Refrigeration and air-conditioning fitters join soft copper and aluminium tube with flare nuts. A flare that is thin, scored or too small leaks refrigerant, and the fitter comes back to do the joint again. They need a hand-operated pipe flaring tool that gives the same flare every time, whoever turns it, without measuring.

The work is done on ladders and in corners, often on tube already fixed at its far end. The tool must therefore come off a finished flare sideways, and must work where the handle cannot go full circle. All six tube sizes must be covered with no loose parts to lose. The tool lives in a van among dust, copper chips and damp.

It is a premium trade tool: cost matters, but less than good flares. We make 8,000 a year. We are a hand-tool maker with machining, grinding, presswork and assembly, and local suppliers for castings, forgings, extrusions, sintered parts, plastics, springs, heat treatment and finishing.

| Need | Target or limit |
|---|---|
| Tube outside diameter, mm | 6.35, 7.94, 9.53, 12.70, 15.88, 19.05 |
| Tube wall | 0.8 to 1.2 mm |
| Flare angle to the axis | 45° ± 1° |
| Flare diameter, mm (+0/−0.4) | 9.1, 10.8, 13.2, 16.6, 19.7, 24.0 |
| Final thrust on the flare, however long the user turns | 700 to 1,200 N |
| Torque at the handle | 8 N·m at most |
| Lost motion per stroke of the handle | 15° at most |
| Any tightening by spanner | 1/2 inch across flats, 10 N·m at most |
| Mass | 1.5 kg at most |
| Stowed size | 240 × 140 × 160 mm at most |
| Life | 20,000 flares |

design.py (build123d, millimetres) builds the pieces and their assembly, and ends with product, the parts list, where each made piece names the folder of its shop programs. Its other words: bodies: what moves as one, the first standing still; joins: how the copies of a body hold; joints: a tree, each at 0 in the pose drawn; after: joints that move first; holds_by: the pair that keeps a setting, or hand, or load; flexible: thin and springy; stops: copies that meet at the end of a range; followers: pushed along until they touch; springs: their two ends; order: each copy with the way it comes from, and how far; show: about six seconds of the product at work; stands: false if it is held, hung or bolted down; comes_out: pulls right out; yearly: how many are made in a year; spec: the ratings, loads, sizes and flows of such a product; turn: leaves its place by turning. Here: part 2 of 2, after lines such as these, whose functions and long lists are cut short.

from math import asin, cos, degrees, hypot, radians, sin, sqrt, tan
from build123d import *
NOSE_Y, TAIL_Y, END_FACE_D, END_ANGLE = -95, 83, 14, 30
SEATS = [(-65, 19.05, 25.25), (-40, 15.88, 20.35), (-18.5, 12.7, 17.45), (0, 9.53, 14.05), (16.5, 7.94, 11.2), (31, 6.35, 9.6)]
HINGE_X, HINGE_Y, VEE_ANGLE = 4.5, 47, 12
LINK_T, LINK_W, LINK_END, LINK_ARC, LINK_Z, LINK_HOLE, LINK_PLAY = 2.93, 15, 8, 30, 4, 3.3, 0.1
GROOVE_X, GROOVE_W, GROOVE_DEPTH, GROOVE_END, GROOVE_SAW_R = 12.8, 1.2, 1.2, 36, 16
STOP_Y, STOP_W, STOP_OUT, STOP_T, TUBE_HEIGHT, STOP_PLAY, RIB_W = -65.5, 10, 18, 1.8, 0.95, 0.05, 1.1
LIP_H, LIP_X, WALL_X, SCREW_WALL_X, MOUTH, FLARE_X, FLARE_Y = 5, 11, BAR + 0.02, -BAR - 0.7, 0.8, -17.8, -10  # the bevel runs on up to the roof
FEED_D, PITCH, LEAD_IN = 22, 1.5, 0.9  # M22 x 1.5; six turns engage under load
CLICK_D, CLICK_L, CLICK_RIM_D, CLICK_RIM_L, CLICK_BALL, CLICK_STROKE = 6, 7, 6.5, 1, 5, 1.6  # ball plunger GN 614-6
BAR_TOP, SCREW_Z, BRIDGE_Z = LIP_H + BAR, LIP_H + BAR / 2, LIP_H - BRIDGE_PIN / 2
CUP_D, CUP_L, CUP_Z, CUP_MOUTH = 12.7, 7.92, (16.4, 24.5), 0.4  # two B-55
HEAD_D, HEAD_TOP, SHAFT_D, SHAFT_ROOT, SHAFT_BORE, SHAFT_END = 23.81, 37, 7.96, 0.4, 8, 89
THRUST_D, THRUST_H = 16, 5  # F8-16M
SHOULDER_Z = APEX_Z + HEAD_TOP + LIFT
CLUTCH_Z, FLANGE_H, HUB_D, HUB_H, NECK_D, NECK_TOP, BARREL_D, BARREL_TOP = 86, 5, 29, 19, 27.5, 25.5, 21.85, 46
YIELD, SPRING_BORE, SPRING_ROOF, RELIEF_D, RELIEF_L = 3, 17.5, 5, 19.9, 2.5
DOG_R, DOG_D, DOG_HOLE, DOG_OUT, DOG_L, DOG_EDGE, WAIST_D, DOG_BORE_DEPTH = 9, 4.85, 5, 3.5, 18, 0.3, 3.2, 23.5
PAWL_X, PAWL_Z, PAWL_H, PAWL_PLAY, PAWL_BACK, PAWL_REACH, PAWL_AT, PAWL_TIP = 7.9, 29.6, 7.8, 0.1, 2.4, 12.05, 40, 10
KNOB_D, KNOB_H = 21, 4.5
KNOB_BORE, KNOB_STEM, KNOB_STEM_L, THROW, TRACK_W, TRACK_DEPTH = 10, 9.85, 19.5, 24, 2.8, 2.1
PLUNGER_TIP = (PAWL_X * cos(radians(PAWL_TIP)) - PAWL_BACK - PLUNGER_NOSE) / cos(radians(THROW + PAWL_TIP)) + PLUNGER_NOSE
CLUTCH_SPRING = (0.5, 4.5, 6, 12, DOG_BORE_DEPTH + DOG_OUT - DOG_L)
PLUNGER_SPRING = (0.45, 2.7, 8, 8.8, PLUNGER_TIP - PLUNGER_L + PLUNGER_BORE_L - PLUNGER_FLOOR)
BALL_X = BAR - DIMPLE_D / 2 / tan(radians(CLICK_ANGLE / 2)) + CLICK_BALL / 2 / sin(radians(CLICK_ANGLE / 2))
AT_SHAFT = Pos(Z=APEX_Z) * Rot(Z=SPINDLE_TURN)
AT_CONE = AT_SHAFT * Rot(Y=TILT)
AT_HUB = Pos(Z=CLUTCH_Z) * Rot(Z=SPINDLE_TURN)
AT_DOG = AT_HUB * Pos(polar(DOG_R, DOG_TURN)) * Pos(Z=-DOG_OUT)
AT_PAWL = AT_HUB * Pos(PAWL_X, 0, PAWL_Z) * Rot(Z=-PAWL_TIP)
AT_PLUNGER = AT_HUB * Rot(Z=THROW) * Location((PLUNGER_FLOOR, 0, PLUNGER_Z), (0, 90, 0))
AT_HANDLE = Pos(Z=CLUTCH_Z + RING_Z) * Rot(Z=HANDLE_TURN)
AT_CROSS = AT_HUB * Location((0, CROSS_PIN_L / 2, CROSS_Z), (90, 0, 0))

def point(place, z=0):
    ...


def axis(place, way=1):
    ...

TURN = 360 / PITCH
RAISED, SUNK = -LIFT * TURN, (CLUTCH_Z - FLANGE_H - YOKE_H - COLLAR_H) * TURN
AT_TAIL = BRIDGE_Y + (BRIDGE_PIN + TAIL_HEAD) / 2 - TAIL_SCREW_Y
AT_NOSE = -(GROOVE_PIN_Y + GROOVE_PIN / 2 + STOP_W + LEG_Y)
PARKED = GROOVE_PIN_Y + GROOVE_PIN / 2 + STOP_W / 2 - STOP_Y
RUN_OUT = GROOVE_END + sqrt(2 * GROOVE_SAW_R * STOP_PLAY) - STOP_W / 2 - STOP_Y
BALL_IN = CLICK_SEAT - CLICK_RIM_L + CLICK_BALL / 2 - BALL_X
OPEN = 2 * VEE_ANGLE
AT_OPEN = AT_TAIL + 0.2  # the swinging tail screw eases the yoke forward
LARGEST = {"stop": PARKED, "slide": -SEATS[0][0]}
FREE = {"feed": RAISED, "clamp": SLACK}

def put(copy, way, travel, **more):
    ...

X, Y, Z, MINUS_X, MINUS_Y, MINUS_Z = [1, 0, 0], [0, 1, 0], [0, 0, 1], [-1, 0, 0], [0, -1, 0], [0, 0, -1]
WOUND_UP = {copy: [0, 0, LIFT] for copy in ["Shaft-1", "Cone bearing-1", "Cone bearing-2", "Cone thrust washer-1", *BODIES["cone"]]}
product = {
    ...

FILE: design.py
    "joints": [
        {"name": "feed", "type": "screw", "on": "yoke", "moves": "sleeve", "at": [0, 0, SHOULDER_Z], "axis": MINUS_Z, "pitch": PITCH,
         "range": [RAISED, SUNK], "after": LARGEST},
        # at the tail the side screw can go in further, to lever a stuck bar open
        {"name": "clamp", "type": "screw", "on": "yoke", "moves": "screw", "at": [SCREW_WALL_X, 0, SCREW_Z], "axis": X, "pitch": PITCH,
         "range": [-8 * 360, 0], "comes_out": True},
        {"name": "slide", "type": "slide", "on": "yoke", "moves": "bar", "at": [0, 0, SCREW_Z], "axis": Y, "range": [AT_TAIL, AT_NOSE],
         "after": {**FREE, "stop": PARKED}, "holds_by": ["Side screw-1", "Swing jaw-1"]},
        {"name": "open", "type": "hinge", "on": "bar", "moves": "jaw", "at": [-HINGE_X, HINGE_Y, LIP_H + LINK_Z], "axis": MINUS_Z, "range": [0, OPEN],
         "after": {**FREE, "slide": AT_OPEN}, "holds_by": "hand"},
        {"name": "stop", "type": "slide", "on": "bar", "moves": "stop", "at": [GROOVE_X, STOP_Y, SCREW_Z], "axis": Y, "range": [PARKED, RUN_OUT],
         "after": {**FREE, "slide": AT_TAIL}, "holds_by": ["Drag spring-1", "Fixed jaw-1"]},
        {"name": "detent", "type": "slide", "on": "yoke", "moves": "detent", "at": [BALL_X, 0, SCREW_Z], "axis": X, "range": [BALL_IN - CLICK_STROKE, BALL_IN]},
        # once let go, the hand turns it clockwise without end; backwards the pin drops in and drives. One turn is listed
        {"name": "clutch", "type": "turn-slide", "on": "sleeve", "moves": "spindle", "at": [0, 0, CLUTCH_Z], "axis": Z,
         "range": {"slide": [0, YIELD], "turn": [-360, 0]}, "after": {**LARGEST, "feed": SUNK}},
        {"name": "click", "type": "slide", "on": "spindle", "moves": "dog", "at": point(AT_DOG), "axis": Z, "range": [0, DOG_OUT]},
        {"name": "roll", "type": "hinge", "on": "spindle", "moves": "cone", "at": point(AT_CONE, CUP_Z[1]), "axis": axis(AT_CONE)},
        # free only the way that the selector allows
        {"name": "ratchet", "type": "hinge", "on": "spindle", "moves": "handle", "at": point(AT_HANDLE), "axis": Z, "holds_by": ["Pawl-1", "Ratchet ring-1"]},
        # the selector tips it as far again, into the other tooth; only the half for feeding is listed
        {"name": "pawl", "type": "hinge", "on": "spindle", "moves": "pawl", "at": point(AT_PAWL), "axis": Z, "range": [0, PAWL_TIP]},
        {"name": "selector", "type": "hinge", "on": "spindle", "moves": "knob", "at": point(AT_HUB, BARREL_TOP), "axis": Z, "range": [-2 * THROW, 0],
         "holds_by": ["Plunger-1", "Pawl-1"]},
        {"name": "plunger", "type": "slide", "on": "knob", "moves": "plunger", "at": point(AT_PLUNGER, PLUNGER_SPRING[-1]), "axis": axis(AT_PLUNGER), "range": [KNOB_STEM / 2 - PLUNGER_TIP, 0]},
    ],

    "stops": [
        {"joint": "feed", "at": RAISED, "between": ["Shaft-1", "Yoke-1"]},
        {"joint": "feed", "at": SUNK, "between": ["Feed sleeve-1", "Collar-1"]},
        {"joint": "clamp", "at": 0, "between": ["Side screw-1", "Swing jaw-1"]},
        {"joint": "slide", "at": AT_TAIL, "between": ["Tail screw-1", "Bridge pin-1"]},
        {"joint": "slide", "at": AT_NOSE, "between": ["Height stop-1", "Yoke-1"]},
        {"joint": "open", "at": 0, "between": ["Swing jaw-1", "Fixed jaw-1"]},
        {"joint": "open", "at": OPEN, "between": ["Swing jaw-1", "Fixed jaw-1"]},
        {"joint": "stop", "at": PARKED, "between": ["Height stop-1", "Groove pin-1"]},
        {"joint": "stop", "at": RUN_OUT, "between": ["Height stop-1", "Fixed jaw-1"]},
        {"joint": "clutch.slide", "at": 0, "between": ["Hub-1", "Feed sleeve-1"]},
        {"joint": "click", "at": 0, "between": ["Clutch pin-1", "Cross pin-1"]},
        {"joint": "selector", "at": 0, "between": ["Selector knob-1", "Pawl pin-1"]},
        {"joint": "selector", "at": -2 * THROW, "between": ["Selector knob-1", "Pawl pin-1"]},
    ],
    "followers": [
        {"joint": "detent", "between": ["Detent ball-1", "Fixed jaw-1"], "toward": -1},
        {"joint": "clutch.slide", "between": ["Cone-1", "Fixed jaw-1", "Swing jaw-1"], "toward": -1},
        {"joint": "click", "between": ["Clutch pin-1", "Feed sleeve-1"], "toward": -1},
        {"joint": "pawl", "between": ["Pawl-1", "Ratchet ring-1"], "toward": -1},
        {"joint": "plunger", "between": ["Plunger-1", "Pawl-1"], "toward": 1},
    ],
    "springs": [
        {"copy": "Main spring-1", "from": ["spindle", point(AT_SHAFT, HEAD_TOP + THRUST_H)], "to": ["sleeve", point(AT_HUB, -SPRING_ROOF)]},
        {"copy": "Clutch spring-1", "from": ["dog", point(AT_DOG, DOG_L)], "to": ["spindle", point(AT_DOG, DOG_L + CLUTCH_SPRING[-1])]},
        {"copy": "Plunger spring-1", "from": ["knob", point(AT_PLUNGER)], "to": ["plunger", point(AT_PLUNGER, PLUNGER_SPRING[-1])]},
    ],
    "order": [
        {"put": ["Yoke-1"]}, put("Head bearing-1", MINUS_Z, 50), put("Collar-1", Z, 10), put("Bridge pin-1", MINUS_X, 50),
        {"put": ["Detent body-1", "Detent ball-1"], "from": MINUS_X, "travel": 55},
        {"group": "cone", "steps": [{"put": ["Cone-1"]}, put("Cone thrust bearing-1", axis(AT_CONE), 25), put("Cone thrust washer-1", axis(AT_CONE), 25),
                                    put("Cone clip-1", axis(AT_CONE), 5)]},
        {"group": "shaft", "steps": [{"put": ["Shaft-1"]}, put("Cone bearing-2", axis(AT_CONE, -1), 20), put("Cone bearing-1", axis(AT_CONE, -1), 12),
                                     put("@cone", axis(AT_CONE, -1), 25)]},
        put("@shaft", MINUS_Z, 110),
        {"group": "bar", "steps": [{"put": ["Fixed jaw-1"]}, put("Hinge link-1", MINUS_X, 15), put("Hinge pin-1", MINUS_Z, 15),
                                   {"group": "jaw", "steps": [{"put": ["Swing jaw-1"]}, put("End pin-1", MINUS_X, 25)]},  # over a hollow anvil
                                   put("@jaw", MINUS_X, 15), put("Hinge pin-2", MINUS_Z, 15),
                                   {"group": "stop", "steps": [{"put": ["Height stop-1"]}, put("Drag spring-1", MINUS_X, 20)]},
                                   put("@stop", MINUS_Y, 40), put("Groove pin-1", Z, 10)]},
        put("@bar", MINUS_Y, 110, aside={**WOUND_UP, "Detent ball-1": [BALL_IN, 0, 0]}),  # foot up, so that the shaft lies on its shoulder
        {"put": ["Tail screw-1", "Tail screw-2"], "from": MINUS_Z, "travel": 10}, put("Side screw-1", MINUS_X, 20),
        # with the cone on a flared tube, screwing the sleeve down draws up the preload, so the hub is pinned under no load;
        put("Thrust bearing-1", Z, 60), put("Main spring-1", Z, 60), put("Feed sleeve-1", Z, 60),
        {"group": "hub", "steps": [{"put": ["Hub-1"]}, put("Pawl-1", list(Plane(AT_HUB).x_dir), 15), put("Pawl pin-1", Z, 25),
                                   put("Clutch spring-1", MINUS_Z, 30), put("Clutch pin-1", MINUS_Z, 20)]},
        {"group": "ratchet", "steps": [{"put": ["Selector knob-1"]}, put("Plunger spring-1", axis(AT_PLUNGER), 15), put("Plunger-1", axis(AT_PLUNGER), 15),
                                       put("@hub", MINUS_Z, 25, aside={"Plunger-1": axis(AT_PLUNGER, KNOB_STEM / 2 - PLUNGER_TIP)}),
                                       put("Knob pin-1", axis(AT_CROSS), 25)]},
        put("@ratchet", Z, 25), put("Cross pin-1", axis(AT_CROSS), 35),
        {"group": "handle", "steps": [{"put": ["Ratchet ring-1"]}, put("Handle-1", Z, 20)]},  # moulded round the ring, not pushed on
        put("@handle", Z, 35), put("Circlip-1", Z, 15),  # with the selector held midway, so that both teeth clear the ring
    ],

    "show": [
        {"move": FREE, "seconds": 1},
        {"move": {"slide": AT_OPEN}, "seconds": 0.6},
        {"move": {"open": OPEN}, "seconds": 0.5},
        {"move": {"open": 0, "stop": PARKED}, "seconds": 0.5},
        {"move": {"slide": -SEATS[0][0]}, "seconds": 0.8},
        {"move": {"clamp": 0}, "seconds": 0.5},
        {"move": {"feed": SUNK, "roll": 720}, "seconds": 1.6},
        {"move": {"clutch.turn": -360, "roll": 1080}, "seconds": 0.7},
        {"move": {"ratchet": 60}, "seconds": 0.5},
    ],
    "spec": {"size": [None, TAIL_Y - NOSE_Y, CLUTCH_Z + BARREL_TOP + KNOB_H], "grams": 1250,
             # the hand drives the feed through handle, ratchet and clutch, and the thrust acts at the cone
             "work": [{"drive": "feed", "by": "hand", "out": "feed", "travel": 15 * TURN, "newtons": 850}],
             "loads": [{"on": "Cone-1", "newtons": 850, "way": Z}, {"joint": "ratchet", "newton_metres": 8}, {"joint": "clamp", "newton_metres": 10}]},
}
